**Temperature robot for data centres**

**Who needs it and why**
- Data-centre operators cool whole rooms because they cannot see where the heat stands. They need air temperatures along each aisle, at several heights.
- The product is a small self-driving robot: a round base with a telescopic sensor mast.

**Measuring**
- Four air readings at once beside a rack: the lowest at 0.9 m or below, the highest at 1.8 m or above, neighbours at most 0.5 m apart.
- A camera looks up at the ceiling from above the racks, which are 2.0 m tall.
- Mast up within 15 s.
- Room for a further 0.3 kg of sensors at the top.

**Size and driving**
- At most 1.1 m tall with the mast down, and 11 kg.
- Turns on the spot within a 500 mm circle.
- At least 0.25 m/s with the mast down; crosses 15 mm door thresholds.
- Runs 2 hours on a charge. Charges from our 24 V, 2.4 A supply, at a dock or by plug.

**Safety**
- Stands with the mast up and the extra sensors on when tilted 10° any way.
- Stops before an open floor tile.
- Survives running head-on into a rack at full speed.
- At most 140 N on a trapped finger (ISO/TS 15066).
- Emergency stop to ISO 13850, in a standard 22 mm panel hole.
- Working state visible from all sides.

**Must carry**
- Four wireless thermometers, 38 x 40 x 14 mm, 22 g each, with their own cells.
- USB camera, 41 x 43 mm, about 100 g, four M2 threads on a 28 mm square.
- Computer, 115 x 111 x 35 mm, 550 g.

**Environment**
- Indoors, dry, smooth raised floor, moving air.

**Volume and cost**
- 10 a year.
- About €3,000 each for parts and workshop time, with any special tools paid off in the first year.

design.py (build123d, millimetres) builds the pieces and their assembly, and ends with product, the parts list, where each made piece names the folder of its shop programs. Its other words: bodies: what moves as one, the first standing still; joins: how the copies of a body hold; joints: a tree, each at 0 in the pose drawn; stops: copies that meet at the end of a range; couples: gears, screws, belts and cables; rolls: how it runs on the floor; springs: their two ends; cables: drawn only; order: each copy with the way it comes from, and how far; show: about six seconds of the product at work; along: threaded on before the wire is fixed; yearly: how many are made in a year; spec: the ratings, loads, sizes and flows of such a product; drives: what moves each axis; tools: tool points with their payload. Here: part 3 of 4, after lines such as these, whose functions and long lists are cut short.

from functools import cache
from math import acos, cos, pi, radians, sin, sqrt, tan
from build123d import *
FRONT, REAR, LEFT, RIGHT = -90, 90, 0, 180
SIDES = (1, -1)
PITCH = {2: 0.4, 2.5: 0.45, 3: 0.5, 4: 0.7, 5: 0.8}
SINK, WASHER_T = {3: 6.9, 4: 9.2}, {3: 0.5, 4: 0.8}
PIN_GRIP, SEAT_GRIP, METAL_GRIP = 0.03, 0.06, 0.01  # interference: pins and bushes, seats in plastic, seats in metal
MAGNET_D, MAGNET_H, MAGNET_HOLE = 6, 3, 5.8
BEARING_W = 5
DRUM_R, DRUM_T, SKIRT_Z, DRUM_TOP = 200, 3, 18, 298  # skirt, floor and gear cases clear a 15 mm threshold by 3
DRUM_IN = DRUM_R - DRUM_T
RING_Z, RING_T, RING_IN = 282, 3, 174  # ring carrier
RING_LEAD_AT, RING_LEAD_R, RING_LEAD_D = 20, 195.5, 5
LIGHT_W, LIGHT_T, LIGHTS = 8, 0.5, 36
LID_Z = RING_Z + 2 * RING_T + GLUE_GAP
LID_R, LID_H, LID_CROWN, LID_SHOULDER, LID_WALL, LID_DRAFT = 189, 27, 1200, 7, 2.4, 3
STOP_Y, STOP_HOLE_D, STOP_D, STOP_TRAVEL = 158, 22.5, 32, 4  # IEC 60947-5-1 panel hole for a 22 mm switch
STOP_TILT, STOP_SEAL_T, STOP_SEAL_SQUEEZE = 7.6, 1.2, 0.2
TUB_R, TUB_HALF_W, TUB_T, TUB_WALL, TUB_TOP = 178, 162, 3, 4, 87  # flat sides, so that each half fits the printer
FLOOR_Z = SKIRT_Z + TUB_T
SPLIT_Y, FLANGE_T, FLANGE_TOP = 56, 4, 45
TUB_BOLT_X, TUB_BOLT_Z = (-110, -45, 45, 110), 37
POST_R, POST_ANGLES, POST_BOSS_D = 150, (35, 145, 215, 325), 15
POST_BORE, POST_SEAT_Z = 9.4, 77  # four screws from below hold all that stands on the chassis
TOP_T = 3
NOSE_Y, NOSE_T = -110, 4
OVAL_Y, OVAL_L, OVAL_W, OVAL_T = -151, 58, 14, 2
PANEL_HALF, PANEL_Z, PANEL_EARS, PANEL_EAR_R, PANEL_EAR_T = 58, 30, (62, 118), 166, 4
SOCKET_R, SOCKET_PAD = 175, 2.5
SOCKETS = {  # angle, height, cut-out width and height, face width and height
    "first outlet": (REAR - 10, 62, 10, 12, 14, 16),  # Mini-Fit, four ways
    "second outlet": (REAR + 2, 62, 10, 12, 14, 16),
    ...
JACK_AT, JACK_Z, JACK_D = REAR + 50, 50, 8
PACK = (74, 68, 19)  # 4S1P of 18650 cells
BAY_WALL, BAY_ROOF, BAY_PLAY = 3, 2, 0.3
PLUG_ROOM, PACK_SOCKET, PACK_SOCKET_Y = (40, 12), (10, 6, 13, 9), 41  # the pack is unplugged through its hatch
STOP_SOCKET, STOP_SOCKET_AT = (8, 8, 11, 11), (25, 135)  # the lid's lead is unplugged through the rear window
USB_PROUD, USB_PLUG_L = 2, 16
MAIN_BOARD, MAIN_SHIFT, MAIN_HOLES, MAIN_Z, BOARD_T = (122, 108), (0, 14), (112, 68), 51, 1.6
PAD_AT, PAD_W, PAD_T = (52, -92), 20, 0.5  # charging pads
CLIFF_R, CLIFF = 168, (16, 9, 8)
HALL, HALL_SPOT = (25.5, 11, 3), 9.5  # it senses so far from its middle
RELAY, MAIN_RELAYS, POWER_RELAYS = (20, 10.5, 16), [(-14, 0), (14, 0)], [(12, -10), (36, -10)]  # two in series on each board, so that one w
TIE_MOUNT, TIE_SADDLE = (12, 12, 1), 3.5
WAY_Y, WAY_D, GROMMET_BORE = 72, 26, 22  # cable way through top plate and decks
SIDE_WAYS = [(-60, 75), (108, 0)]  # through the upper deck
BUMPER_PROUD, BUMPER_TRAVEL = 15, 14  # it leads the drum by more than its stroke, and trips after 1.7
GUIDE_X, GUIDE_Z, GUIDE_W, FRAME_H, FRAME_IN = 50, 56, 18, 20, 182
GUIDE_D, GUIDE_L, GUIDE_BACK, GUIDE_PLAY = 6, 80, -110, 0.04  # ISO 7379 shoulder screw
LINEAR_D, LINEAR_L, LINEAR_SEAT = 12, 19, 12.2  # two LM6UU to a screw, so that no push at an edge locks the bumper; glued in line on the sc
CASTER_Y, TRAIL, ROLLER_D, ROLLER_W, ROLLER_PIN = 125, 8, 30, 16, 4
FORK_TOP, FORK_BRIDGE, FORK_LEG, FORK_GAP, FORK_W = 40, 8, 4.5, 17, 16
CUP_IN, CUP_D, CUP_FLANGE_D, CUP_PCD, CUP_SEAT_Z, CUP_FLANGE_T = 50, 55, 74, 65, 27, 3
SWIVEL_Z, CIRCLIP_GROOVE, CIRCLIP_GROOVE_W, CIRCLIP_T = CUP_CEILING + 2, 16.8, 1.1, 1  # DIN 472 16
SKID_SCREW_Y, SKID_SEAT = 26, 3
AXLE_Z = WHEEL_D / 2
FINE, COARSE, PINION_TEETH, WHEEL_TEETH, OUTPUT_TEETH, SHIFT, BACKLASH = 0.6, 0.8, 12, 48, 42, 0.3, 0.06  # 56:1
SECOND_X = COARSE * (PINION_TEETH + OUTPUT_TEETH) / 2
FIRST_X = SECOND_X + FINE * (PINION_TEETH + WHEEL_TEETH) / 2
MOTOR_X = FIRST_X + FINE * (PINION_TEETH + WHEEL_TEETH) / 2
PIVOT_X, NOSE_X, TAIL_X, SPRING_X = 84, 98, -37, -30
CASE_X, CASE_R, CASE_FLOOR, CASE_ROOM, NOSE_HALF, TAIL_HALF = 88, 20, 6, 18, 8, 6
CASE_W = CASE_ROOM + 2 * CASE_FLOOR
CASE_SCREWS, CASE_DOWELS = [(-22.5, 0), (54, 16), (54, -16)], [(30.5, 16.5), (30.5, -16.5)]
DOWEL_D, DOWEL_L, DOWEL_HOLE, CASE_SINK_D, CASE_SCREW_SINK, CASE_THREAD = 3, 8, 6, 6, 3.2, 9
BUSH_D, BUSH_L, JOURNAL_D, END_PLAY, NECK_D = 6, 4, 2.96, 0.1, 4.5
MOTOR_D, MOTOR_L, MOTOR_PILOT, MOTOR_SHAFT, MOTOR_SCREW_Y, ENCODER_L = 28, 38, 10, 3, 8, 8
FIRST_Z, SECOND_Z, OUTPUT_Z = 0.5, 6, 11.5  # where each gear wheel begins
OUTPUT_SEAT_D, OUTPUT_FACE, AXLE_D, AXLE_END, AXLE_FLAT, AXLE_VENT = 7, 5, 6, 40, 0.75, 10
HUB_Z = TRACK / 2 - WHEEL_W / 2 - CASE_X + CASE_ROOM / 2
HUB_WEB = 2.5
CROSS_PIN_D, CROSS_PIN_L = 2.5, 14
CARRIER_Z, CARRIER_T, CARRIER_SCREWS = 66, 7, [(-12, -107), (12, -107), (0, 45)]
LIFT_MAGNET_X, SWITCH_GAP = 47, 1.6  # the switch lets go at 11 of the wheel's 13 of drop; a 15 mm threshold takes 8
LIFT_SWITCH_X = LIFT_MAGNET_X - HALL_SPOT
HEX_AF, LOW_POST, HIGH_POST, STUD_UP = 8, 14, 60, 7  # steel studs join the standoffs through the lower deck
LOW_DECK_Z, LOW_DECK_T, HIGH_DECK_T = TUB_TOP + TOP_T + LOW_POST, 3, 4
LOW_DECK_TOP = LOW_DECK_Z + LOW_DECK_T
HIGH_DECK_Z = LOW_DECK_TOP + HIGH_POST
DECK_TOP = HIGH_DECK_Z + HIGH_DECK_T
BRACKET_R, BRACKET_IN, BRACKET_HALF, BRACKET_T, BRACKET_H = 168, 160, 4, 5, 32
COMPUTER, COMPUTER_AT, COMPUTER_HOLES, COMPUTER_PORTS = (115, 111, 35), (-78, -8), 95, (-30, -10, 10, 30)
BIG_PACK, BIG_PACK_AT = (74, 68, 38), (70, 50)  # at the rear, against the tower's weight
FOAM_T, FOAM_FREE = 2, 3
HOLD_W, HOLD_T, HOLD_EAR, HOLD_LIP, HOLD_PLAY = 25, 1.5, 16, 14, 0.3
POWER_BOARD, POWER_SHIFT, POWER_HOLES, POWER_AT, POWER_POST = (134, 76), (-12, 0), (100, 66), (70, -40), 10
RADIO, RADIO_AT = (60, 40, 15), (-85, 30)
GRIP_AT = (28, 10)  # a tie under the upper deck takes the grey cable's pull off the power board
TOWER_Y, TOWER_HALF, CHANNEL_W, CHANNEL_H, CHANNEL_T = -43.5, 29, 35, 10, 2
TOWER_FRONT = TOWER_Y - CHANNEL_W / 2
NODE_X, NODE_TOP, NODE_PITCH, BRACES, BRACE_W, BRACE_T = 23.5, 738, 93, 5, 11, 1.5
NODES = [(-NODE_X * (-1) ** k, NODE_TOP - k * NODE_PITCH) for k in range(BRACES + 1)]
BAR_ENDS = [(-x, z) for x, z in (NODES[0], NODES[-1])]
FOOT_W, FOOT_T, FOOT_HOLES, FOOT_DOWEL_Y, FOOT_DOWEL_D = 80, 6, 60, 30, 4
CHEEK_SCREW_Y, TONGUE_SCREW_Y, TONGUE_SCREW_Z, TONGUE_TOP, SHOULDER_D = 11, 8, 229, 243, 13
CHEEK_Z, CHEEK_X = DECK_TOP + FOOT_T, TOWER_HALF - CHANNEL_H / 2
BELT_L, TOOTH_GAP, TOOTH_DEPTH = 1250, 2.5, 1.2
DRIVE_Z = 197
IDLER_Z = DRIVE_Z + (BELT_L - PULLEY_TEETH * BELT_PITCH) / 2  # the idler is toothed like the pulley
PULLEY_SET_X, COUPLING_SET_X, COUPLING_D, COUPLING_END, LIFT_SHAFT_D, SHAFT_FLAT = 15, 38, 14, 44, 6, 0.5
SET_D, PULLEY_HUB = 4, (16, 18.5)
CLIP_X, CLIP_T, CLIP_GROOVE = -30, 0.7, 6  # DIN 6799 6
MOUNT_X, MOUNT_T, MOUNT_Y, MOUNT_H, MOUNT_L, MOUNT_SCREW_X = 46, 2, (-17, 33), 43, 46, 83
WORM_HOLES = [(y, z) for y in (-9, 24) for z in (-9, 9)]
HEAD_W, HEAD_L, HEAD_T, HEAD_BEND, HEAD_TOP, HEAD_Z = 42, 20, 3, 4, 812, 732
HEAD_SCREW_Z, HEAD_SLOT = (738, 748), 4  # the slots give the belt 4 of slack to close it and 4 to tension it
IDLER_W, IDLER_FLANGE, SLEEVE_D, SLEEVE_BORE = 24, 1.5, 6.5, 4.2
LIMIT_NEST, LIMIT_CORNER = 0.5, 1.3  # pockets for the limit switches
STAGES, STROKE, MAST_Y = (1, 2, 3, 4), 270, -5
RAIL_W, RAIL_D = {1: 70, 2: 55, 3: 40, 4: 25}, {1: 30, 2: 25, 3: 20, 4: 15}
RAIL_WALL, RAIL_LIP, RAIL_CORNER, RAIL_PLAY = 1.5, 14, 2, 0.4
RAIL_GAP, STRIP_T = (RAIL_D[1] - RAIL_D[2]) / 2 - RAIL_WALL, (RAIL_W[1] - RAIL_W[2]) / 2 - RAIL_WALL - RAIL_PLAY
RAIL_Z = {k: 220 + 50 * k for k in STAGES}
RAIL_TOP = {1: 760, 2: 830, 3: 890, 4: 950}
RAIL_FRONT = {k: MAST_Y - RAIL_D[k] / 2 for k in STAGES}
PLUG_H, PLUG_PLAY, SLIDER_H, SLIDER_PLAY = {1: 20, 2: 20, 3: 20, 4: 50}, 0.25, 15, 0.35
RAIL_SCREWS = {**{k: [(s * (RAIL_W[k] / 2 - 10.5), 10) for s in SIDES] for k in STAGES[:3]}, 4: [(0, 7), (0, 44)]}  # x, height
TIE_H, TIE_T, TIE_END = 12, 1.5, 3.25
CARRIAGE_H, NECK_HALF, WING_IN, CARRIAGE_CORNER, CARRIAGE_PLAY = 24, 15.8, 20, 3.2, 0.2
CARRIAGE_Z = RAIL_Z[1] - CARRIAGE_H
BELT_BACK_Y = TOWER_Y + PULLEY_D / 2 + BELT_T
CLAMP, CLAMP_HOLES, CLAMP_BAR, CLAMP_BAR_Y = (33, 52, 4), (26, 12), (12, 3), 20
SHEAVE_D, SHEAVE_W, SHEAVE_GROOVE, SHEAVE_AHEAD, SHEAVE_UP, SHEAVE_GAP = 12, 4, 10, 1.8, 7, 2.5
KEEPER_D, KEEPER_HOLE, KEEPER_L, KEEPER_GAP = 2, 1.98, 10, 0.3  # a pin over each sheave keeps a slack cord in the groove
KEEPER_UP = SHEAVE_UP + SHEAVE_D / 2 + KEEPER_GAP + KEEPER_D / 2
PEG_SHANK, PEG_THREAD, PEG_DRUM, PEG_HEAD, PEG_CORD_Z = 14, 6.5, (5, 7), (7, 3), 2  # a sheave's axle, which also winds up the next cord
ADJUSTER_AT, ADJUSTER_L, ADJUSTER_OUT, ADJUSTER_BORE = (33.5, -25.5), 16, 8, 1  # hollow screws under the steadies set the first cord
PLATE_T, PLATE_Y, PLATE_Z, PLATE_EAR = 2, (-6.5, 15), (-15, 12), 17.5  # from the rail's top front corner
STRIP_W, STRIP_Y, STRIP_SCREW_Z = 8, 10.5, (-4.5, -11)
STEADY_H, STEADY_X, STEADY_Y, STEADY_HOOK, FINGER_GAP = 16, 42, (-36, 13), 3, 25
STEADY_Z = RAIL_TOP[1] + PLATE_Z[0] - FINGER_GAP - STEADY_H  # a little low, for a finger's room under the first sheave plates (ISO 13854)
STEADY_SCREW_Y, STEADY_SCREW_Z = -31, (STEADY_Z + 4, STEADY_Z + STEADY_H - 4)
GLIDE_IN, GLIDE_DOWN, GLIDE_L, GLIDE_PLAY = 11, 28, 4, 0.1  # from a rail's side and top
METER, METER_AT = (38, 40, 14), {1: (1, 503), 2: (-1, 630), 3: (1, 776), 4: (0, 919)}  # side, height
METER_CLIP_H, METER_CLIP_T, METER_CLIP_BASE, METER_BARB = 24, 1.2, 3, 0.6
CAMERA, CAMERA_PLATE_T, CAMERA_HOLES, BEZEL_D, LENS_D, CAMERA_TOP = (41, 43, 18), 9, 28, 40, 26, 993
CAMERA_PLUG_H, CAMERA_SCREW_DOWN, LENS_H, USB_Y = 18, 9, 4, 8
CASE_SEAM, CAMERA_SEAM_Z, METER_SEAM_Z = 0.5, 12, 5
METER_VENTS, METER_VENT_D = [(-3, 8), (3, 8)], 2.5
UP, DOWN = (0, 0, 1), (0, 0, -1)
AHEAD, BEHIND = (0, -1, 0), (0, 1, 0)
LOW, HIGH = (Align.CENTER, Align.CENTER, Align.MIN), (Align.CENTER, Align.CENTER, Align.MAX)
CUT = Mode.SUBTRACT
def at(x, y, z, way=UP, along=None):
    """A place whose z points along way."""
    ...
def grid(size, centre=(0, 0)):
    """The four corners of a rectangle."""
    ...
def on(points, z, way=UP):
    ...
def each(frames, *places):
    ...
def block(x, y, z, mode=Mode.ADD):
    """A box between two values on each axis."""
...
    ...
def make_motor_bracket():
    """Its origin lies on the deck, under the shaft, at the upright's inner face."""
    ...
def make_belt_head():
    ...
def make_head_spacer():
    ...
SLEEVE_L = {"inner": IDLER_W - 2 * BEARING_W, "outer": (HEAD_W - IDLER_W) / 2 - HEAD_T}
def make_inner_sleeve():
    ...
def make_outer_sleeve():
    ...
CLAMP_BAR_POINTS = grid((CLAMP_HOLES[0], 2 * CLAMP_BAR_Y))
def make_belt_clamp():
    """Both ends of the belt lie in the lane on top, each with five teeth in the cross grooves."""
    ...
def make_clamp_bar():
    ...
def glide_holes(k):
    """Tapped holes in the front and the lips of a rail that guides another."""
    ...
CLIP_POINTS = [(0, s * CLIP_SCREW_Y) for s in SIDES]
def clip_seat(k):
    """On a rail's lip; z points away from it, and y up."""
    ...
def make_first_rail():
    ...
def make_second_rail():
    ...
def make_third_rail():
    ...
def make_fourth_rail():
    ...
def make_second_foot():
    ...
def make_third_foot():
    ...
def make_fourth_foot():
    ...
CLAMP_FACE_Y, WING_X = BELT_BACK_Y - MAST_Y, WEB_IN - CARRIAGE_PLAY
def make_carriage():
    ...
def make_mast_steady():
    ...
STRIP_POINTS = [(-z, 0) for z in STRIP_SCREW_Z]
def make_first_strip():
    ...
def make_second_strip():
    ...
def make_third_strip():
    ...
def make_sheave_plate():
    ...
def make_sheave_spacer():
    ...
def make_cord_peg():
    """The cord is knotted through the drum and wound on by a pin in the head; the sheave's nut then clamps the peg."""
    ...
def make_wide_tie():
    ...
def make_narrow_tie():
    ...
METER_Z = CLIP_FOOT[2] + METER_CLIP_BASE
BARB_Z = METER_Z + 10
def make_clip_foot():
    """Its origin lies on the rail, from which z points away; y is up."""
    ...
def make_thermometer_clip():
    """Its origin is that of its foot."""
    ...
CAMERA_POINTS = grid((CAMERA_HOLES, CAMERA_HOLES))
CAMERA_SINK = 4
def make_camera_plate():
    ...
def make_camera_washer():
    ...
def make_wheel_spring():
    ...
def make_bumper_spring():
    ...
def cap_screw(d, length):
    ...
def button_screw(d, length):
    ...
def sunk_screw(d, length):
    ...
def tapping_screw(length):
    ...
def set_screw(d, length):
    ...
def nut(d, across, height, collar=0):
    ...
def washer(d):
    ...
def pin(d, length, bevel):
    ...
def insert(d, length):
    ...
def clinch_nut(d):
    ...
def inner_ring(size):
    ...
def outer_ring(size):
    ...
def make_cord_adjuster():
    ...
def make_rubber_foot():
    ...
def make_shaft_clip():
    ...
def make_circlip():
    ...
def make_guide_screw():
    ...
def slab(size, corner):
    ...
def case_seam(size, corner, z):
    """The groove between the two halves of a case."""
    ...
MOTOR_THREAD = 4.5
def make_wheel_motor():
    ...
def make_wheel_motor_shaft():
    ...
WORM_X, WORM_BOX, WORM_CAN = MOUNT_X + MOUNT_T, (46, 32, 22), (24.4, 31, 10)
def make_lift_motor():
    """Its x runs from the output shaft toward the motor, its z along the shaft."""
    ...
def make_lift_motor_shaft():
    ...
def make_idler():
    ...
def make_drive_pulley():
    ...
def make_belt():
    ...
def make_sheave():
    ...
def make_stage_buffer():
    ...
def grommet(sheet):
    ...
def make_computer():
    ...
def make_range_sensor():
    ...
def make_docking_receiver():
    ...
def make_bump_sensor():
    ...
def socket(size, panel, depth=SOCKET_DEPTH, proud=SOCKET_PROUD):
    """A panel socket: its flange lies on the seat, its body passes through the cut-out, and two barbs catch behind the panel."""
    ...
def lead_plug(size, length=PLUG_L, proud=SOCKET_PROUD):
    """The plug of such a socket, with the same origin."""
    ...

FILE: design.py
def make_rocker_switch():
    _, _, w, h, face_w, face_h = SOCKETS["switch"]
    with BuildPart() as switch:
        block(about(0, w), about(0, h), (-11, 0))
        block(about(0, 7.8), about(0, 4.8), (-17.1, -11))
        block(about(0, face_w), about(0, face_h), (0, 2))
        extrude(Plane.XZ * outline([(-8.3, 2), (8.3, 2), (8.3, 5.1), (-8.3, 3)]), 5, both=True)
    return switch.part


def make_charging_jack():
    with BuildPart() as jack:
        spin(solid([(3.25, -13), (3.25, -8), (JACK_D / 2, -8), (JACK_D / 2, 0), (5, 0), (5, 2)]))
        holes([at(0, 0, 2)], 5.6, 9)
    return jack.part


def make_light_strip():
    with BuildPart() as strip:
        raise_up(sector((DRUM_IN - LIGHT_T, DRUM_IN), RING_LEAD_AT + 180, 178), (0, LIGHT_W))
        with Locations((0, 0, LIGHT_W / 2)):
            with PolarLocations(DRUM_IN - 1, LIGHTS, RING_LEAD_AT + 180 / LIGHTS):
                Box(1.6, 5, 5)
    return strip.part


STOP_BARREL, STOP_COLLAR, STOP_STEM = 22, 8, 12


def make_stop_switch():
    with BuildPart() as switch:
        spin([(0, -36), (STOP_BARREL / 2 - 0.5, -36), (STOP_BARREL / 2 - 0.5, -14), (STOP_BARREL / 2, -14), (STOP_BARREL / 2, 0), (15.5, 0), (15.5, STOP_COLLAR, 1.5),
              (STOP_STEM / 2 + 0.05, STOP_COLLAR), (STOP_STEM / 2 + 0.05, -12), (0, -12)])
    return switch.part


def make_stop_button():
    skirt = STOP_COLLAR + STOP_TRAVEL
    with BuildPart() as button:
        spin([(0, -6), (STOP_STEM / 2, -6), (STOP_STEM / 2, skirt), (STOP_D / 2, skirt), (STOP_D / 2, skirt + 9.5, 3), (STOP_D / 4, skirt + 11, 30), (0, skirt + 11)])
    return button.part


def make_camera():
    top = CAMERA_TOP - RAIL_TOP[4] - CAMERA_PLATE_T
    with BuildPart() as camera:
        add(slab(CAMERA, 3))
        chamfer(camera.edges().group_by(Axis.Z)[-1], 2)
        case_seam(CAMERA, 3, CAMERA_SEAM_Z)
        spin(solid([(16, CAMERA[2]), (16, CAMERA[2] + 2), (BEZEL_D / 2, CAMERA[2] + 4), (BEZEL_D / 2, top - LENS_H - 3, 1), (LENS_D / 2 + 0.5, top - LENS_H)]))
        holes(on(CAMERA_POINTS, 0, DOWN), 2, 4)
        block((-CAMERA[0] / 2, -CAMERA[0] / 2 + 5), about(USB_Y, 7), about(CAMERA[2] / 2, 3), CUT)
    return camera.part


def make_camera_lens():
    with BuildPart() as lens:
        with BuildSketch(Plane.XZ):
            with BuildLine():
                TangentArc((0, LENS_H), (LENS_D / 2, 0), tangent=(1, 0))
                Polyline((LENS_D / 2, 0), (0, 0), (0, LENS_H))
            make_face()
        revolve(axis=Axis.Z)
    return lens.part


def make_camera_plug():
    with BuildPart() as plug_:
        block((0, 5), about(0, 7 + PIN_GRIP), about(0, 3 + PIN_GRIP))
        block((-8, 0), about(0, 11), (-14, 5))
        fillet(plug_.edges().filter_by(Axis.Z).group_by(Axis.X)[0], 2)
    return plug_.part


def make_thermometer():
    with BuildPart() as meter:
        add(slab(METER, 6))
        fillet(meter.edges().group_by(Axis.Z)[-1], 1.5)
        case_seam(METER, 6, METER_SEAM_Z)
        holes([at(x, METER[1] / 2, z, BEHIND) for x, z in METER_VENTS], METER_VENT_D, 2)
        with BuildSketch(Plane.XY.offset(METER[2])):
            with Locations((0, -1)):
                Ellipse(15, 11)
        extrude(amount=2)
        block((-17, -9), (11, 18), (METER[2] - 2, METER[2] + 6))
        with Locations(*[(s * METER[0] / 2, 0, BARB_Z - METER_Z) for s in SIDES]):
            Box(2 * METER_BARB + 0.4, METER_CLIP_H + 0.4, 2.2, align=LOW, mode=CUT)
    return meter.part


def make_tie_mount():
    with BuildPart() as mount:
        add(slab(TIE_MOUNT, 1))
        block(about(0, 8), about(0, 6), (1, TIE_SADDLE))
        block(about(0, 4), about(0, 6), (1, 2.3), CUT)
    return mount.part


# Where the copies stand

HOME, BUMPER = Location(), Pos(0, -BUMPER_PROUD, 0)
TOWER, MAST = Pos(0, TOWER_Y, 0), {k: Pos(0, MAST_Y, RAIL_Z[k]) for k in STAGES}
MODULES = [at(s * (CASE_X - CASE_ROOM / 2), 0, AXLE_Z, (s, 0, 0), AHEAD) for s in SIDES]
DRIVE, IDLER = at(0, TOWER_Y, DRIVE_Z, (1, 0, 0), UP), at(0, TOWER_Y, IDLER_Z, (1, 0, 0), UP)
WORM = at(WORM_X, TOWER_Y, DRIVE_Z, (-1, 0, 0), BEHIND)
FLIP = Rot(180, 0, 0)
TOP_Z = TUB_TOP + TOP_T
STOP_SOCKET_SEAT = Pos(*STOP_SOCKET_AT, TOP_Z)
CAMERA_Z = RAIL_TOP[4] + CAMERA_PLATE_T
USB_PLUG = Pos(-CAMERA[0] / 2, MAST_Y + USB_Y, CAMERA_Z + CAMERA[2] / 2)


def sideways(x, y, z):
    """A place on either side, whose z points outward."""
    return [at(s * x, y, z, (s, 0, 0), BEHIND) for s in SIDES]


def brace_place(k):
    (x0, z0), (x1, z1) = NODES[k], NODES[k + 1]
    return at((x0 + x1) / 2, TOWER_FRONT - BRACE_T * (1 - k % 2), (z0 + z1) / 2, AHEAD, (x1 - x0, 0, z1 - z0))


def sheave_places(inward, stages=STAGES[:3]):
    """On the axes of the sheaves, so far inside the rails' sides; z points inward."""
    return [p * FLIP for k in stages for p in sideways(RAIL_W[k] / 2 - inward, RAIL_FRONT[k] - SHEAVE_AHEAD, RAIL_TOP[k] + SHEAVE_UP)]


def strip_places(k):
    return [at(s * (RAIL_W[k] / 2 - RAIL_WALL), RAIL_FRONT[k] + STRIP_Y, RAIL_TOP[k], (-s, 0, 0), DOWN) for s in SIDES]

def rail_screw_places(k, over=0):
    return [MAST[k] * at(x, RAIL_D[k] / 2 + over, z, BEHIND) for x, z in RAIL_SCREWS[k]]


TUB_WASHERS = [at(x, SPLIT_Y + s * FLANGE_T, TUB_BOLT_Z, (0, s, 0)) for s in SIDES for x in TUB_BOLT_X]
TUB_BOLTS, TUB_NUTS = [each(washers, Pos(0, 0, WASHER_T[4])) for washers in (TUB_WASHERS[:4], TUB_WASHERS[4:])]
AXLE_WASHERS = sideways(HEAD_W / 2, TOWER_Y, IDLER_Z)
CUP_SCREW_SEATS = [c * Pos(0, 0, CUP_SEAT_Z + CUP_FLANGE_T) for c in CUP_BOSSES]
SWIVEL_BEARINGS = each(CASTERS, Pos(0, 0, SWIVEL_Z), Pos(0, 0, SWIVEL_Z + BEARING_W))
FORKS = [Pos(0, -s * CASTER_Y, 0) for s in SIDES]
FORK_HALF = FORK_GAP / 2 + FORK_LEG
GUIDES = [at(s * GUIDE_X, GUIDE_BACK, GUIDE_Z, BEHIND) for s in SIDES]
LINEARS = [at(s * GUIDE_X, y, GUIDE_Z, BEHIND) for y in LINEAR_Y for s in SIDES]
ROLL_BAR = at(0, -PIVOT_X, AXLE_Z, (1, 0, 0), UP)
AXLE_BEARINGS = each(MODULES, Pos(0, 0, -BEARING_W), Pos(0, 0, CASE_ROOM))
BUSHES = each(MODULES, *[Pos(x, y, z) for z in (-BUSH_L, CASE_ROOM) for x, y in BUSH_POINTS])
SPRING_SEATS = on([(s * CASE_X, -SPRING_X) for s in SIDES], AXLE_Z + TAIL_HALF)
HALF_TOOTH = Rot(0, 0, 180 / WHEEL_TEETH)
HALLS = [*[Pos(s * CASE_X, -LIFT_SWITCH_X, AXLE_Z + CASE_R + SWITCH_GAP) * Rot(0, 0, -90) for s in SIDES],
         *[at(TOWER_HALF - LIMIT_NEST, TOWER_Y, z, (1, 0, 0), UP) for z in LIMIT_Z]]
MAGNETS = [*on(MAGNET_POINTS, RING_Z), *on(MAGNET_POINTS, RING_Z + RING_T),
           *on([(s * CASE_X, -LIFT_MAGNET_X) for s in SIDES], AXLE_Z + CASE_R, DOWN), at(WING_X, TOWER_Y, CARRIAGE_Z + CARRIAGE_H / 2, (-1, 0, 0))]
SHAFT_BEARINGS = [DRIVE * Pos(0, 0, z) for z in (TOWER_HALF - BEARING_W, -TOWER_HALF)]
IDLER_BEARINGS = [IDLER * Pos(0, 0, z) for z in (IDLER_W / 2 - BEARING_W, -IDLER_W / 2)]
CHEEKS = [TOWER * Rot(0, 0, a) for a in (0, 180)]
web_screws = lambda points: [p for y, z in points for p in sideways(TOWER_HALF, TOWER_Y + y, z)]
STOP_SWITCH_SEAT = STOP_SEAT * Pos(0, 0, STOP_SEAL_T - STOP_SEAL_SQUEEZE)
TONGUE_SEATS, END_STOP_SEATS = web_screws(TONGUE_SCREWS), web_screws(END_STOP_SCREWS)
HEAD_WASHERS = web_screws([(0, z) for z in HEAD_SCREW_Z])
STEADY_SEATS = [p for z in STEADY_SCREW_Z for p in sideways(STEADY_X, STEADY_SCREW_Y, z)]
STEADY_NUTS = [p * FLIP * Rot(0, 0, 90) for z in STEADY_SCREW_Z for p in sideways(WEB_IN, STEADY_SCREW_Y, z)]
NODE_SEATS = [at(x, TOWER_FRONT - 2 * BRACE_T, z, AHEAD) for x, z in NODES]  # the tips end flush with the inside of the rails' flanges; 0.35 Nm is their torque
BAR_WASHERS = [at(x, TOWER_FRONT - BRACE_T, z, AHEAD) for x, z in BAR_ENDS]
CLAMP_PLACE = at(0, BELT_BACK_Y - CLAMP[2], CARRIAGE_Z + CARRIAGE_H / 2, BEHIND, (1, 0, 0))
PLATES = [at(s * (RAIL_W[k] / 2 + PLATE_T / 2) - PLATE_T / 2, RAIL_FRONT[k], RAIL_TOP[k], (1, 0, 0), BEHIND) for k in STAGES[:3] for s in SIDES]
PLATE_SEATS = [p for k in STAGES[:3] for z in STRIP_SCREW_Z for p in sideways(RAIL_W[k] / 2 + PLATE_T, RAIL_FRONT[k] + STRIP_Y, RAIL_TOP[k] + z)]
PEGS = sheave_places(SHEAVE_GAP + SHEAVE_W, STAGES[:2])
KEEPERS = [Pos(0, 0, KEEPER_UP - SHEAVE_UP) * p for p in sheave_places(-PLATE_T)]
ADJUSTER_NUTS = on([(s * ADJUSTER_AT[0], ADJUSTER_AT[1]) for s in SIDES], STEADY_Z, DOWN)
ADJUSTERS = each(ADJUSTER_NUTS, Pos(0, 0, ADJUSTER_OUT))
GLIDES = [MAST[k] * p * Pos(0, 0, GLIDE_L + GLIDE_PLAY - RAIL_WALL - RAIL_GAP) for k in STAGES for p in glide_holes(k)]
METERS = [MAST[k] * clip_seat(k) for k in STAGES]
CAMERA_WASHERS = sideways(RAIL_W[4] / 2, MAST_Y, RAIL_TOP[4] - CAMERA_SCREW_DOWN)
TIE_MOUNTS = [at(RAIL_W[k] / 2 + PLATE_T, RAIL_FRONT[k] + 8.5, RAIL_TOP[k] + 5, (1, 0, 0), BEHIND) for k in (3, 2)] + [
    at(0, TOWER_Y, HEAD_TOP), at(-TOWER_HALF, TOWER_Y + 10, RING_Z, (-1, 0, 0), UP), at(*GRIP_AT, HIGH_DECK_Z, DOWN), *PANEL_TIES]
BRACKETS = [Rot(0, 0, a - REAR) * Pos(0, 0, DECK_TOP) for a in POST_ANGLES]
BRACKET_WASHERS = on(BRACKET_POINTS, DECK_TOP + BRACKET_T)

# Screws and studs in metal threads and inserts are set with medium thread-locker.
SCREWS = {  # name: standard, shape, places
    "Tub bolt": ("ISO4762 M4x16", cap_screw(4, 16), TUB_BOLTS),
    "Cup screw": ("TAPPING 2.9x9.5", tapping_screw(9.5), CUP_SCREW_SEATS),
    "Swivel screw": ("ISO4762 M5x20", cap_screw(5, 20), each(FORKS, Pos(0, 0, SWIVEL_Z + 2 * BEARING_W))),
    "Skid screw": ("TAPPING 2.9x9.5", tapping_screw(9.5), each(SKIDS, *on(SKID_POINTS, -SKID_SEAT, DOWN))),
    "Sensor screw": ("TAPPING 2.9x9.5", tapping_screw(9.5), [p * Pos(0, 0, 1.5) for p in RANGER_SCREWS]),
    "Band screw": ("TAPPING 2.9x9.5", tapping_screw(9.5), each([BUMPER], *BAND_SCREW_SEATS)),
    "Motor screw": ("ISO4762 M2.5x10", cap_screw(2.5, 10), each(MODULES, *on(MOTOR_SCREWS, 0))),
    "Case screw": ("ISO4762 M3x10", cap_screw(3, 10), each(MODULES, *on(CASE_SCREWS, CASE_W - CASE_FLOOR - CASE_SCREW_SINK))),
    "Spring spigot": ("ISO4762 M5x10", cap_screw(5, 10), SPRING_SEATS),
    "Hub screw": ("ISO4762 M3x8", cap_screw(3, 8), each(MODULES, Pos(0, 0, AXLE_END + HUB_WEB))),
    "Carrier screw": ("TAPPING 2.9x16", tapping_screw(16), on(CARRIER_POINTS, CARRIER_Z + CARRIER_T)),
    "Cover screw": ("ISO10642 M3x10", sunk_screw(3, 10), on(COVER_POINTS, SKIRT_Z + 0.1, DOWN)),
    "Main board screw": ("TAPPING 2.9x9.5", tapping_screw(9.5), on(grid(MAIN_HOLES), MAIN_Z + BOARD_T)),
    "Panel screw": ("TAPPING 2.9x13", tapping_screw(13), on(EAR_POINTS, PANEL_Z + PANEL_EAR_T)),
    "Chassis screw": ("ISO10642 M4x20", sunk_screw(4, 20), on(POST_POINTS, POST_SEAT_Z + 0.1, DOWN)),
    "Deck stud": ("ISO4026 M4x16", set_screw(4, 16), on(POST_POINTS, LOW_DECK_TOP + STUD_UP)),
    "Computer screw": ("ISO7380 M3x8", button_screw(3, 8), on(COMPUTER_POINTS, LOW_DECK_Z, DOWN)),
    "Strap screw": ("ISO7380 M4x8", button_screw(4, 8), on(HOLD_POINTS, LOW_DECK_TOP + HOLD_T)),
    "Power board screw": ("ISO7380 M3x6", button_screw(3, 6), on(POWER_POINTS, LOW_DECK_Z + POWER_POST + BOARD_T)),
    "Deck screw": ("ISO4762 M4x10", cap_screw(4, 10), on(POST_POINTS, DECK_TOP)),
    "Cheek screw": ("ISO10642 M4x16", sunk_screw(4, 16), on(under_tower(CHEEK_POINTS), DECK_TOP + 0.1, DOWN)),
    "Foot screw": ("ISO4762 M5x12", cap_screw(5, 12), on(under_tower(FOOT_POINTS), CHEEK_Z)),
    "Set screw": ("ISO4026 M4x4", set_screw(SET_D, 4), [at(x, TOWER_Y, DRIVE_Z + r - SHAFT_FLAT + 4) for x, r in ((PULLEY_SET_X, SHAFT_R), (COUPLING_SET_X, LIFT_SHAFT_D / 2))]),
    "Lift motor screw": ("ISO7380 M3x6", button_screw(3, 6), [WORM * p for p in on(WORM_HOLES, MOUNT_T)]),
    "Mount screw": ("ISO7380 M4x8", button_screw(4, 8), on(MOUNT_POINTS, DECK_TOP + MOUNT_T)),
    "Tower screw": ("ISO7380 M4x10", button_screw(4, 10), TONGUE_SEATS),
    "Node screw": ("ISO7380 M3x5", button_screw(3, 5), NODE_SEATS),
    "Cross bar screw": ("ISO7380 M3x4", button_screw(3, 4), each(BAR_WASHERS, Pos(0, 0, WASHER_T[3]))),
    "End stop screw": ("ISO7380 M3x10", button_screw(3, 10), END_STOP_SEATS),
    "Steady screw": ("ISO7380 M3x20", button_screw(3, 20), STEADY_SEATS),
    "Head screw": ("ISO4762 M3x12", cap_screw(3, 12), each(HEAD_WASHERS, Pos(0, 0, WASHER_T[3]))),
    "Idler axle": ("ISO4762 M4x50", cap_screw(4, 50), [AXLE_WASHERS[1] * Pos(0, 0, WASHER_T[4])]),
    "Clamp screw": ("ISO4762 M3x12", cap_screw(3, 12), each([CLAMP_PLACE], *on(grid(CLAMP_HOLES), 0, DOWN))),
    "Bar screw": ("ISO4762 M3x8", cap_screw(3, 8), each([CLAMP_PLACE], *on(CLAMP_BAR_POINTS, 0, DOWN))),
    "Carriage screw": ("ISO7380 M3x12", button_screw(3, 12), rail_screw_places(1)),
    "Tie screw": ("ISO7380 M3x12", button_screw(3, 12), rail_screw_places(2, TIE_T) + rail_screw_places(3, TIE_T)),
    "Plug screw": ("ISO7380 M3x8", button_screw(3, 8), rail_screw_places(4)),
    "Sheave screw": ("ISO7380 M3x14", button_screw(3, 14), sheave_places(SHEAVE_GAP + SHEAVE_W, [3])),
    "Plate screw": ("ISO7380 M3x8", button_screw(3, 8), PLATE_SEATS),
    "Clip screw": ("ISO10642 M3x12", sunk_screw(3, 12), each(METERS, *on(CLIP_POINTS, METER_Z - 0.1))),
    "Camera screw": ("ISO4762 M2x8", cap_screw(2, 8), each([Pos(0, MAST_Y, RAIL_TOP[4])], *on(CAMERA_POINTS, CAMERA_SINK, DOWN))),
    "Camera plate screw": ("TAPPING 2.9x13", tapping_screw(13), each(CAMERA_WASHERS, Pos(0, 0, TIE_T))),
    "Bracket screw": ("ISO7380 M4x12", button_screw(4, 12), each(BRACKET_WASHERS, Pos(0, 0, WASHER_T[4]))),
}


def copies(shape, places):
    return [place * shape for place in places]


def screws(name):
    return copies(*SCREWS[name][1:])


if __name__ == "__main__":
    assembly = Compound(children=[
        HOME * make_front_tub(),  # Front tub-1
        HOME * make_rear_tub(),  # Rear tub-1
        *screws("Tub bolt"),  # Tub bolt
        *copies(washer(4), TUB_WASHERS + AXLE_WASHERS + BRACKET_WASHERS),  # Large washer
        *copies(nut(4, 7, 3.2, 1.8), TUB_NUTS),  # Tub nut
        *copies(make_skid(), SKIDS),  # Skid
        *screws("Skid screw"),  # Skid screw
        *copies(make_caster_cup(), CASTERS),  # Caster cup
        *screws("Cup screw"),  # Cup screw
        *copies(outer_ring("625"), SWIVEL_BEARINGS),  # Swivel outer ring
        *copies(inner_ring("625"), SWIVEL_BEARINGS),  # Swivel inner ring
        *copies(make_circlip(), each(CASTERS, Pos(0, 0, SWIVEL_Z - CIRCLIP_T))),  # Swivel circlip
        *copies(make_caster_fork(), FORKS),  # Caster fork
        *copies(insert(5, 8), each(FORKS, Pos(0, 0, FORK_TOP))),  # Fork insert
        *copies(tube(8, 5.1, SWIVEL_Z - FORK_TOP), each(FORKS, Pos(0, 0, FORK_TOP))),  # Swivel spacer
        *screws("Swivel screw"),  # Swivel screw
        *copies(make_caster_roller(), each(FORKS, at(-ROLLER_W / 2, TRAIL, ROLLER_D / 2, (1, 0, 0)))),  # Caster roller
        *copies(pin(ROLLER_PIN, 2 * FORK_HALF, 0.4), each(FORKS, at(-FORK_HALF, TRAIL, ROLLER_D / 2, (1, 0, 0)))),  # Roller pin
        *copies(make_range_sensor(), RANGERS),  # Range sensor
        *copies(make_docking_receiver(), RECEIVERS),  # Docking receiver
        *screws("Sensor screw"),  # Sensor screw
        *copies(slab(CLIFF, 1), CLIFFS),  # Floor sensor
        *copies(make_charging_pad(), on([(s * PAD_AT[0], PAD_AT[1]) for s in SIDES], SKIRT_Z - PAD_T)),  # Charging pad
        *copies(slab(HALL, 1), HALLS),  # Hall switch
        *copies(make_bump_sensor(), BUMP_SENSORS),  # Bump sensor
        *copies(pin(MAGNET_D, MAGNET_H, 0.15), MAGNETS),  # Magnet
        BUMPER * make_bumper_frame(),  # Bumper frame-1
        BUMPER * make_bumper_band(),  # Bumper band-1
        BUMPER * make_bumper_skin(),  # Bumper skin-1
        *screws("Band screw"),  # Band screw
        *copies(insert(5, 8), each(GUIDES, Pos(0, 0, -GUIDE_L))),  # Bumper insert
        *copies(tube(LINEAR_D, GUIDE_D, LINEAR_L), LINEARS),  # Guide bush
        *copies(make_guide_screw(), GUIDES),  # Guide screw
        *copies(make_bumper_spring(), each(GUIDES, Pos(0, 0, -GUIDE_L))),  # Bumper spring
        *copies(make_wheel_carrier(), on([(s * CASE_X, 0) for s in SIDES], AXLE_Z)),  # Wheel carrier
        *screws("Carrier screw"),  # Carrier screw
        *copies(make_wheel_spring(), SPRING_SEATS),  # Wheel spring
        *screws("Spring spigot"),  # Spring spigot
        *copies(make_gear_case(), MODULES),  # Gear case
        *copies(make_gear_lid(), each(MODULES, Pos(0, 0, CASE_ROOM))),  # Gear lid
        *screws("Case screw"),  # Case screw
        *copies(pin(DOWEL_D, DOWEL_L, 0.3), each(MODULES, *on(CASE_DOWELS, CASE_ROOM - DOWEL_HOLE + 1))),  # Case dowel
        ROLL_BAR * make_anti_roll_bar(),  # Anti-roll bar-1
        *copies(pin(CROSS_PIN_D + PIN_GRIP, CROSS_PIN_L, 0.3), on([(s * CASE_X, -PIVOT_X) for s in SIDES], AXLE_Z - CROSS_PIN_L / 2)),  # Pivot pin
        *copies(tube(BUSH_D, 3, BUSH_L), BUSHES),  # Gear bush
        *copies(make_wheel_motor(), each(MODULES, Pos(MOTOR_X, 0, -CASE_FLOOR))),  # Wheel motor
        *copies(make_wheel_motor_shaft(), each(MODULES, Pos(MOTOR_X, 0, -CASE_FLOOR))),  # Wheel motor shaft
        *screws("Motor screw"),  # Motor screw
        *copies(make_motor_pinion(), each(MODULES, Pos(MOTOR_X, 0, 0))),  # Motor pinion
        *copies(make_first_pinion(), each(MODULES, Pos(FIRST_X, 0, 0))),  # First pinion
        *copies(make_second_pinion(), each(MODULES, Pos(SECOND_X, 0, 0))),  # Second pinion
        *copies(make_gear_wheel(), each(MODULES, Pos(FIRST_X, 0, FIRST_Z) * HALF_TOOTH, Pos(SECOND_X, 0, SECOND_Z) * HALF_TOOTH)),  # Gear wheel
        *copies(make_output_gear(), each(MODULES, Pos(0, 0, OUTPUT_Z) * Rot(0, 0, 180 / OUTPUT_TEETH))),  # Output gear
        *copies(make_wheel_axle(), MODULES),  # Wheel axle
        *copies(outer_ring("686"), AXLE_BEARINGS),  # Axle outer ring
        *copies(inner_ring("686"), AXLE_BEARINGS),  # Axle inner ring
        *copies(make_wheel_hub(), each(MODULES, Pos(0, 0, HUB_Z))),  # Wheel hub
        *copies(make_tyre(), each(MODULES, Pos(0, 0, HUB_Z))),  # Tyre
        *screws("Hub screw"),  # Hub screw
        Pos(0, 0, FLOOR_Z) * slab(PACK, 4),  # Chassis battery-1
        *copies(slab((50, 25, FOAM_FREE), 2), [Pos(0, 0, FLOOR_Z + BAY_H - FOAM_FREE), Pos(*BIG_PACK_AT, LOW_DECK_TOP + HOLD_H - FOAM_FREE)]),  # Battery foam
        Pos(0, 0, FLOOR_Z) * make_battery_bay(),  # Battery bay-1
        *copies(insert(3, 6), on(COVER_POINTS, FLOOR_Z, DOWN)),  # Bay insert
        PACK_SOCKET_SEAT * socket(PACK_SOCKET, BAY_WALL),  # Battery socket-1
        PACK_SOCKET_SEAT * lead_plug(PACK_SOCKET),  # Battery plug-1
        Pos(0, 0, SKIRT_Z) * make_battery_cover(),  # Battery cover-1
        *screws("Cover screw"),  # Cover screw
        Pos(0, 0, MAIN_Z) * make_main_board(),  # Main board-1
        *copies(slab(RELAY, 0.5), on(MAIN_RELAYS, MAIN_Z + BOARD_T) + each([Pos(*POWER_AT, LOW_DECK_Z + POWER_POST + BOARD_T)], *on(POWER_RELAYS, 0))),  # Relay
        *screws("Main board screw"),  # Main board screw
        HOME * make_rear_panel(),  # Rear panel-1
        *screws("Panel screw"),  # Panel screw
        *copies(socket(SOCKETS["first outlet"], SOCKET_PAD), [SOCKET_SEATS["first outlet"], SOCKET_SEATS["second outlet"]]),  # Power outlet
        SOCKET_SEATS["port"] * socket(SOCKETS["port"], SOCKET_PAD, 9, 6),  # Expansion port-1
        SOCKET_SEATS["usb"] * socket(SOCKETS["usb"], SOCKET_PAD, 15, USB_PROUD),  # USB socket-1
        SOCKET_SEATS["usb"] * lead_plug(SOCKETS["usb"], USB_PLUG_L, USB_PROUD),  # USB plug-1
        SOCKET_SEATS["second outlet"] * lead_plug(SOCKETS["second outlet"]),  # Outlet plug-1
        SOCKET_SEATS["switch"] * make_rocker_switch(),  # Main switch-1
        JACK_SEAT * make_charging_jack(),  # Charging jack-1
        JACK_SEAT * FLIP * Pos(0, 0, SOCKET_PAD) * nut(JACK_D, 13, 4),  # Jack nut-1
        Pos(0, 0, TUB_TOP) * make_top_plate(),  # Top plate-1
        Pos(0, 0, TOP_Z) * make_nose_cover(),  # Nose cover-1
        Pos(0, OVAL_Y, TOP_Z + NOSE_T - OVAL_T) * make_oval_window(),  # Oval window-1
        STOP_SOCKET_SEAT * socket(STOP_SOCKET, TOP_T),  # Stop socket-1
        STOP_SOCKET_SEAT * lead_plug(STOP_SOCKET),  # Stop plug-1
        *copies(make_short_standoff(), on(POST_POINTS, TOP_Z)),  # Short standoff
        *screws("Chassis screw"),  # Chassis screw
        *screws("Deck stud"),  # Deck stud
        Pos(0, 0, LOW_DECK_Z) * make_lower_deck(),  # Lower deck-1
        *copies(grommet(LOW_DECK_T), [Pos(0, WAY_Y, z) for z in (TUB_TOP, LOW_DECK_Z)]),  # Lower grommet
        Pos(*COMPUTER_AT, LOW_DECK_TOP) * make_computer(),  # Computer-1
        *screws("Computer screw"),  # Computer screw
        Pos(*BIG_PACK_AT, LOW_DECK_TOP) * slab(BIG_PACK, 4),  # Deck battery-1
        Pos(*BIG_PACK_AT, LOW_DECK_TOP) * make_battery_strap(),  # Battery strap-1
        *screws("Strap screw"),  # Strap screw
        *copies(clinch_nut(4), on(HOLD_POINTS, LOW_DECK_Z, DOWN) + on(BRACKET_POINTS + MOUNT_POINTS, HIGH_DECK_Z, DOWN)),  # Deck nut
        *copies(tube(STANDOFF_D, 3, POWER_POST), on(POWER_POINTS, LOW_DECK_Z)),  # Board post
        Pos(*POWER_AT, LOW_DECK_Z + POWER_POST) * make_power_board(),  # Power board-1
        *screws("Power board screw"),  # Power board screw
        *copies(make_long_standoff(), on(POST_POINTS, LOW_DECK_TOP)),  # Long standoff
        Pos(0, 0, HIGH_DECK_Z) * make_upper_deck(),  # Upper deck-1
        *copies(grommet(HIGH_DECK_T), on([(0, WAY_Y), *SIDE_WAYS], HIGH_DECK_Z)),  # Upper grommet
        *copies(clinch_nut(5), on(under_tower(FOOT_POINTS), HIGH_DECK_Z, DOWN)),  # Foot nut
        *screws("Deck screw"),  # Deck screw
        Pos(*RADIO_AT, DECK_TOP) * slab(RADIO, 5),  # Radio receiver-1
        TOWER * Pos(0, 0, DECK_TOP) * make_mast_foot(),  # Mast foot-1
        *copies(pin(FOOT_DOWEL_D, 8, 0.4), on(under_tower(FOOT_DOWELS), CHEEK_Z - 8)),  # Foot dowel
        *screws("Foot screw"),  # Foot screw
        *copies(make_cheek(), CHEEKS),  # Cheek
        *screws("Cheek screw"),  # Cheek screw
        *copies(outer_ring("688"), SHAFT_BEARINGS),  # Shaft outer ring
        *copies(inner_ring("688"), SHAFT_BEARINGS),  # Shaft inner ring
        DRIVE * make_drive_shaft(),  # Drive shaft-1
        DRIVE * Pos(0, 0, CLIP_X) * Rot(0, 0, 180) * make_shaft_clip(),  # Shaft clip-1
        DRIVE * make_drive_pulley(),  # Drive pulley-1
        *screws("Set screw"),  # Set screw
        WORM * make_lift_motor(),  # Lift motor-1
        DRIVE * make_lift_motor_shaft(),  # Lift motor shaft-1
        Pos(MOUNT_X, TOWER_Y, DECK_TOP) * make_motor_bracket(),  # Motor bracket-1
        *screws("Lift motor screw"),  # Lift motor screw
        *screws("Mount screw"),  # Mount screw
        TOWER * make_left_tower_rail(),  # Left tower rail-1
        TOWER * make_right_tower_rail(),  # Right tower rail-1
        *screws("Tower screw"),  # Tower screw
        *copies(make_cross_bar(), [at(0, TOWER_FRONT, z, AHEAD, (1, 0, 0)) for _, z in BAR_ENDS]),  # Cross bar
        *copies(make_brace(), [brace_place(k) for k in range(BRACES)]),  # Brace
        *screws("Node screw"),  # Node screw
        *screws("Cross bar screw"),  # Cross bar screw
        *copies(washer(3), HEAD_WASHERS + BAR_WASHERS),  # Washer
        *copies(make_end_stop(), CHEEKS),  # End stop
        *screws("End stop screw"),  # End stop screw
        *copies(make_rubber_foot(), each(CHEEKS, at(WEB_IN - 4, 0, TONGUE_TOP, DOWN), at(WEB_IN - 4, 0, END_STOP_Z))),  # Tower buffer
        *copies(make_mast_steady(), [Pos(0, 0, STEADY_Z + STEADY_H / 2) * Rot(0, a, 0) for a in (0, 180)]),  # Mast steady
        *screws("Steady screw"),  # Steady screw
        *copies(nut(3, 5.5, 2.4, 1.6), STEADY_NUTS),  # Steady nut

        *copies(make_cord_adjuster(), ADJUSTERS),  # Cord adjuster
        *copies(nut(3, 5.5, 2.4), ADJUSTER_NUTS),  # Adjuster nut
        TOWER * make_belt_head(),  # Belt head-1
        *copies(make_head_spacer(), [at(s * HEAD_W / 2, TOWER_Y, sum(HEAD_SCREW_Z) / 2, (s, 0, 0), UP) for s in SIDES]),  # Head spacer
        *screws("Head screw"),  # Head screw
        IDLER * make_idler(),  # Idler-1
        *copies(outer_ring("624"), IDLER_BEARINGS),  # Idler outer ring
        *copies(inner_ring("624"), IDLER_BEARINGS),  # Idler inner ring
        IDLER * Pos(0, 0, -SLEEVE_L["inner"] / 2) * make_inner_sleeve(),  # Inner sleeve-1
        *copies(make_outer_sleeve(), sideways(IDLER_W / 2, TOWER_Y, IDLER_Z)),  # Outer sleeve
        *screws("Idler axle"),  # Idler axle
        AXLE_WASHERS[0] * Pos(0, 0, WASHER_T[4]) * nut(4, 7, 3.2, 1.8),  # Idler nut-1
        TOWER * make_belt(),  # Belt-1
        CLAMP_PLACE * make_belt_clamp(),  # Belt clamp-1
        *screws("Clamp screw"),  # Clamp screw
        *copies(make_clamp_bar(), [CLAMP_PLACE * Pos(0, s * CLAMP_BAR_Y, CLAMP[2]) for s in SIDES]),  # Clamp bar
        *screws("Bar screw"),  # Bar screw
        MAST[1] * make_carriage(),  # Carriage-1
        MAST[2] * make_second_foot(),  # Second foot-1
        MAST[3] * make_third_foot(),  # Third foot-1
        MAST[4] * make_fourth_foot(),  # Fourth foot-1
        MAST[1] * make_first_rail(),  # First rail-1
        MAST[2] * make_second_rail(),  # Second rail-1
        MAST[3] * make_third_rail(),  # Third rail-1
        MAST[4] * make_fourth_rail(),  # Fourth rail-1
        *copies(make_stage_buffer(), [MAST[k] * Pos(0, 0, PLUG_H[k]) for k in STAGES[:3]]),  # Stage buffer
        *screws("Carriage screw"),  # Carriage screw
        MAST[2] * at(0, RAIL_D[2] / 2, RAIL_SCREWS[2][0][1], BEHIND, (1, 0, 0)) * make_wide_tie(),  # Wide tie-1
        MAST[3] * at(0, RAIL_D[3] / 2, RAIL_SCREWS[3][0][1], BEHIND, (1, 0, 0)) * make_narrow_tie(),  # Narrow tie-1
        *screws("Tie screw"),  # Tie screw
        *screws("Plug screw"),  # Plug screw
        *copies(set_screw(3, GLIDE_L), GLIDES),  # Glide screw
        *copies(make_first_strip(), strip_places(1)),  # First strip
        *copies(make_second_strip(), strip_places(2)),  # Second strip
        *copies(make_third_strip(), strip_places(3)),  # Third strip
        *copies(insert(3, 4), [p for k in STAGES[:3] for p in each(strip_places(k), *on(STRIP_POINTS, 0, DOWN))]),  # Strip insert
        *copies(make_sheave_plate(), PLATES),  # Sheave plate
        *screws("Plate screw"),  # Plate screw
        *copies(make_sheave_spacer(), sheave_places(0)),  # Sheave spacer
        *copies(make_sheave(), sheave_places(SHEAVE_GAP)),  # Sheave
        *copies(tube(6, 3, SHEAVE_W), sheave_places(SHEAVE_GAP)),  # Sheave inner ring
        *screws("Sheave screw"),  # Sheave screw
        *copies(make_cord_peg(), PEGS),  # Cord peg
        *copies(pin(KEEPER_D, KEEPER_L, 0.2), KEEPERS),  # Keeper pin
        *copies(nut(3, 5.5, 2.4, 1.6), each(sheave_places(-PLATE_T), FLIP)),  # Sheave nut
        *copies(make_clip_foot(), METERS),  # Clip foot
        *copies(make_thermometer_clip(), METERS),  # Thermometer clip
        *screws("Clip screw"),  # Clip screw
        *copies(make_thermometer(), each(METERS, Pos(0, 0, METER_Z))),  # Thermometer
        Pos(0, MAST_Y, RAIL_TOP[4]) * make_camera_plate(),  # Camera plate-1
        *copies(make_camera_washer(), CAMERA_WASHERS),  # Camera washer
        *screws("Camera plate screw"),  # Camera plate screw
        Pos(0, MAST_Y, CAMERA_Z) * make_camera(),  # Camera-1
        Pos(0, MAST_Y, CAMERA_TOP - LENS_H) * make_camera_lens(),  # Camera lens-1
        USB_PLUG * make_camera_plug(),  # Camera plug-1
        *screws("Camera screw"),  # Camera screw
        *copies(make_tie_mount(), TIE_MOUNTS),  # Tie mount
        HOME * make_drum(),  # Drum-1
        HOME * make_seam_strap(),  # Seam strap-1
        *copies(make_drum_bracket(), BRACKETS),  # Drum bracket
        *screws("Bracket screw"),  # Bracket screw
        HOME * make_ring_ledge(),  # Ring ledge-1
        Pos(0, 0, RING_Z) * make_ring_carrier(),  # Ring carrier-1
        Pos(0, 0, RING_Z + RING_T + 0.5) * make_light_strip(),  # Light strip-1
        Pos(0, 0, RING_Z + RING_T) * make_diffuser(),  # Diffuser-1
        Pos(0, 0, RING_Z + RING_T) * make_lid_ring(),  # Lid ring-1
        Pos(0, 0, LID_Z) * make_lid(),  # Lid-1
        STOP_SEAT * Pos(0, 0, -STOP_SEAL_SQUEEZE) * tube(30, STOP_BARREL + 0.2, STOP_SEAL_T),  # Stop switch seal-1
        STOP_SWITCH_SEAT * make_stop_switch(),  # Stop switch-1
        STOP_SWITCH_SEAT * make_stop_button(),  # Stop button-1
        STOP_SEAT * FLIP * Pos(0, 0, LID_WALL + 0.1) * tube(28, STOP_BARREL, 5),  # Stop switch ring-1
    ])


# The product

def n(name, *numbers):
    """Names of copies."""
    return [f"{name}-{k}" for k in numbers or (1,)]


def upto(name, last, first=1):
    return n(name, *range(first, last + 1))


def share(name, k, count):
    """The k-th set of so many copies."""
    return upto(name, k * count, (k - 1) * count + 1)


def ones(*names, k=1):
    return [f"{name}-{k}" for name in names]


def made(material, finish, *names, **more):
    return {name: {"folder": name.lower().replace(" ", "_").replace("-", "_"), "material": material, "finish": finish, **more} for name in names}


def unit(what, material, finish, grams, **more):
    return {"bought": what, "material": material, "finish": finish, "grams": grams, **more}


def thread(d, start, end, male=False, pitch=None):
    return {"male": male, "d": d, "pitch": pitch or PITCH[d], "from": start, "to": end}


BLACK, CREAM, SILVER = "#0b0b0d plastic", "#e6e2b4 paint", "#85898c paint"
ALUMINIUM, ANODISED = "aluminium", "#141416 anodised"
BRIGHT = ("End stop screw", "Steady screw", "Head screw", "Carriage screw", "Tie screw", "Plug screw", "Sheave screw", "Plate screw", "Clip screw",
          "Node screw", "Cross bar screw", "Band screw")
WHEEL_MOTOR = "brushed DC motor 28 mm, 12 V 5 W, 5200 rpm, 8 mNm, stall 45 mNm at 2.2 A, with knurled shaft and magnetic quadrature encoder"
LIFT_MOTOR = "DC motor 370 with worm gear, 12 V 6 W, 150:1, self-locking, 20 rpm at 0.7 Nm, stall 1.8 A, with magnetic encoder"
STOP_SWITCH = "emergency stop switch 22 mm, latching, twist release, two NC contacts 3 A"
SHEAVE = "V-groove ball bearing 3 x 12 x 4"
FISHEYE = "fisheye USB camera 5 V 1.5 W, 214 degrees"

pieces = {
    **made("ABS", BLACK, "Drum", "Seam strap", "Drum bracket", "Ring ledge", "Ring carrier", "Lid ring", "Lid", "Bumper skin", "Battery cover"),
    **made("PETG", "#1c1c1e plastic", "Front tub", "Rear tub", "Battery bay", "Skid", "Bumper frame", "Caster fork"),
    **made("PETG", "#4a4d52 plastic", "Wheel carrier", "Wheel hub"),
    **made("PLA", SILVER, "Nose cover"),
    **made("PETG", "#c4c8cb plastic", "Rear panel"),
    **made("PETG", "#d6d95c plastic", "Camera plate"),
    **made("ABS", "white plastic", "Thermometer clip"),
    **made("acrylic", "#45d98a plastic", "Diffuser"),
    **made("acrylic", "#14060a plastic", "Bumper band", "Oval window"),
    **made("acetal (POM)", "#2a2b2e plastic", "Gear case", "Gear lid", "Caster cup"),
    **made("acetal (POM)", "white plastic", "Gear wheel", "Caster roller", "Carriage", "Second foot", "Third foot", "Fourth foot", "Mast steady", "First strip", "Second strip", "Third strip"),
    **made("PA6", "#e9e4d2 plastic", "Motor pinion"),
    **made("aluminium 6063-T6", CREAM, "First rail", "Second rail", "Third rail", "Fourth rail"),
    **made("aluminium 5052-H32", ALUMINIUM, "Belt head", "Brace", "Cross bar", "Sheave plate", "Wide tie", "Narrow tie",
           "Camera washer", "Head spacer", "Clamp bar"),
    **made("aluminium 5052-H32", ANODISED, "Top plate", "Lower deck", "Upper deck", "Battery strap", "Motor bracket"),
    **made("aluminium 6063-T6", ALUMINIUM, "Left tower rail", "Right tower rail"),
    **made("aluminium 6061-T6", ANODISED, "Mast foot", "Cheek"),
    **made("aluminium 6061-T6", ALUMINIUM, "End stop", "Belt clamp", "Clip foot", "Inner sleeve", "Outer sleeve"),
    **made("aluminium 6061-T6", ANODISED, "Short standoff", "Long standoff"),
    **made("stainless steel 303", "stainless steel", "First pinion", "Second pinion", "Wheel axle", "Drive shaft", "Anti-roll bar"),
    **made("stainless steel 303", "stainless steel", "Cord peg", threads=[thread(3, (0, 0, PEG_THREAD - PEG_SHANK), (0, 0, -PEG_SHANK), True)]),
    **made("brass C360", "brass", "Output gear", "Sheave spacer"),
    **made("phosphor bronze", "nickel", "Charging pad"),
    **made("spring steel", "steel", "Wheel spring", "Bumper spring"),
    **made("rubber NR", "#55575a rubber", "Tyre"),
    **made("FR4", "green", "Main board", "Power board"),
    **{name: {"bought": standard} for name, (standard, *_) in SCREWS.items()},
    **{name: {"bought": SCREWS[name][0], "finish": "zinc steel"} for name in BRIGHT},
    **{f"{where} {ring} ring": {"bought": f"BEARING {size}"} for where, size in (("Swivel", 625), ("Axle", 686), ("Shaft", 688), ("Idler", 624)) for ring in ("outer", "inner")},
    **{name: {"bought": standard} for name, standard in {
        "Tub nut": "ISO10511 M4", "Idler nut": "ISO10511 M4", "Sheave nut": "ISO10511 M3", "Steady nut": "ISO10511 M3", "Adjuster nut": "ISO4032 M3", "Keeper pin": "ISO2338 2x10",
        "Jack nut": "ISO4035 M8x1", "Washer": "ISO7089 M3", "Large washer": "ISO7089 M4", "Shaft clip": "DIN6799 6",
        "Bay insert": "INSERT M3x6", "Strip insert": "INSERT M3x4", "Fork insert": "INSERT M5x8", "Bumper insert": "INSERT M5x8", "Deck nut": "CLINCH M4", "Foot nut": "CLINCH M5",
        "Board post": "STANDOFF M3x10", "Roller pin": "ISO2338 4x26", "Foot dowel": "ISO2338 4x8",
        "Magnet": "MAGNET 6x3", "Tower buffer": "FOOT 8x3", "Main switch": "SWITCH rocker", "Charging jack": "JACK 5.5x2.1"}.items()},
    "Guide screw": unit("shoulder screw ISO 7379 6 x 80, M5", "steel", "blackened steel", 21, threads=[thread(5, (0, 0, -GUIDE_L), (0, 0, -GUIDE_L - 9.5), True)]),
    "Guide bush": unit("linear ball bushing LM6UU, 6 x 12 x 19", "steel", "steel", 8),
    "Case dowel": unit("grooved pin ISO 8745 3 x 8", "steel", "steel", 0.4),
    "Pivot pin": unit("coiled spring pin ISO 8750 2.5 x 14", "spring steel", "steel", 0.4),
    "Swivel spacer": unit("spacer ring 5.1 x 8 x 3", "steel", "zinc steel", 0.7),
    "Swivel circlip": unit("circlip for bores DIN 472 16", "spring steel", "blackened steel", 0.6, flexible=True),
    "Cord adjuster": unit("vented cap screw M3 x 16, bore 1", "stainless steel", "stainless steel", 1, threads=[thread(3, (0, 0, 0), (0, 0, -ADJUSTER_L), True)]),
    "Glide screw": unit("self-locking nylon set screw M3 x 4, flat point", "PA6", "#4a4d52 plastic", 0.03, threads=[thread(3, (0, 0, 0), (0, 0, -GLIDE_L), True)]),
    "Gear bush": unit("sintered bronze bush 3 x 6 x 4, oiled", "sintered bronze", "bronze", 0.6),
    "Wheel motor": unit(WHEEL_MOTOR, "steel", "zinc steel", 87, threads=[thread(2.5, (0, s * MOTOR_SCREW_Y, 0), (0, s * MOTOR_SCREW_Y, -MOTOR_THREAD)) for s in SIDES]),
    "Wheel motor shaft": unit(WHEEL_MOTOR, "steel", "steel", 2.7),
    "Lift motor": unit(LIFT_MOTOR, "zinc", "zinc steel", 165, threads=[thread(3, (x, y, 0), (x, y, -6)) for x, y in WORM_HOLES]),
    "Lift motor shaft": unit(LIFT_MOTOR, "steel", "steel", 7),
    "Drive pulley": unit("timing pulley T5, 15 teeth, for 20 mm belt, bore 8", "aluminium", ALUMINIUM, 26, threads=[thread(SET_D, (PULLEY_HUB[0] / 2, 0, PULLEY_SET_X), (SHAFT_R, 0, PULLEY_SET_X))]),
    "Idler": unit("toothed idler pulley T5, 15 teeth, flanged, for 20 mm belt, bore 13", "aluminium", ALUMINIUM, 18),
    "Belt": unit(f"open-ended timing belt T5 x 20, polyurethane with steel cords, cut to {BELT_L}", "TPU", "#8d9088 rubber", 55),
    "Sheave": unit(SHEAVE, "steel", "steel", 1.8),
    "Sheave inner ring": unit(SHEAVE, "steel", "steel", 0.6),
    "Stage buffer": unit("rubber buffer 10 x 10 with M3 stud", "rubber", "black rubber", 2, threads=[thread(3, (0, 0, 0), (0, 0, -6), True)]),
    "Lower grommet": unit("rubber grommet for a 26 mm hole in 3 mm sheet", "rubber", "black rubber", 1),
    "Upper grommet": unit("rubber grommet for a 26 mm hole in 4 mm sheet", "rubber", "black rubber", 1),
    "Chassis battery": unit("lithium-ion battery 4S1P 14.4 V 2.2 Ah, with protection board, thermistor and keyed plug", "plastic", "#2f62c4 plastic", 200),
    "Deck battery": unit("lithium-ion battery 4S2P 14.4 V 5 Ah, with protection board, thermistor and keyed plug", "plastic", "#2f62c4 plastic", 400),
    "Battery foam": unit("self-adhesive foam pad 50 x 25 x 3", "foam", "#303030 foam", 0.5),
    "Computer": unit("mini computer 12-19 V 10 W, with wireless LAN and fan", "aluminium", "#8e9296 paint", 550,
                     threads=[thread(3, (s * COMPUTER_HOLES / 2, 0, 0), (s * COMPUTER_HOLES / 2, 0, 6)) for s in SIDES]),
    "Radio receiver": unit("USB radio receiver for the thermometers, 5 V 0.3 W", "ABS", "white plastic", 40),
    "Range sensor": unit("infrared range sensor 4-30 cm, 5 V 0.06 W", "ABS", "black plastic", 4),
    "Floor sensor": unit("reflective infrared floor sensor, 5 V 0.03 W", "ABS", "black plastic", 2),
    "Docking receiver": unit("infrared docking receiver module, 45 degrees to each side, 5 V 0.01 W", "ABS", "black plastic", 3),
    "Hall switch": unit("Hall switch, flat, self-adhesive, on at 25 mT and off at 18, 5 V 0.03 W", "PA6", "black plastic", 2),
    "Bump sensor": unit("slotted optical sensor, 12 mm gap, 5 V 0.05 W", "PC", "black plastic", 1.5),
    "Power outlet": unit("snap-in power socket, four ways, keyed, 14.4 V 5 A", "PA6", "#26292b plastic", 2),
    "Outlet plug": unit("angled plug of the deck's cable, four ways, keyed, 14.4 V 5 A", "PA6", "#26292b plastic", 2),
    "Battery socket": unit("snap-in socket, three ways, keyed, 14.4 V 8 A", "PA6", "white plastic", 1),
    "Battery plug": unit("plug of the chassis battery, three ways, keyed, 14.4 V 8 A", "PA6", "white plastic", 1),
    "Stop socket": unit("snap-in signal socket, four ways, keyed, 5 V 3 A", "PA6", "black plastic", 1),
    "Stop plug": unit("latching plug of the stop lead, four ways, keyed, 5 V 3 A", "PA6", "black plastic", 1),
    "USB plug": unit("angled USB B plug of the computer's cable", "PVC", "#b4b6b4 plastic", 5),
    "Expansion port": unit("snap-in D-sub 25 socket", "steel", "#b9b08c plastic", 12),
    "USB socket": unit("snap-in USB B socket", "steel", "nickel", 5),
    "Light strip": unit("green LED strip 12 V 5 W, 8 mm wide, self-adhesive", "PET", "#7dffb0 plastic", 20, flexible=True),
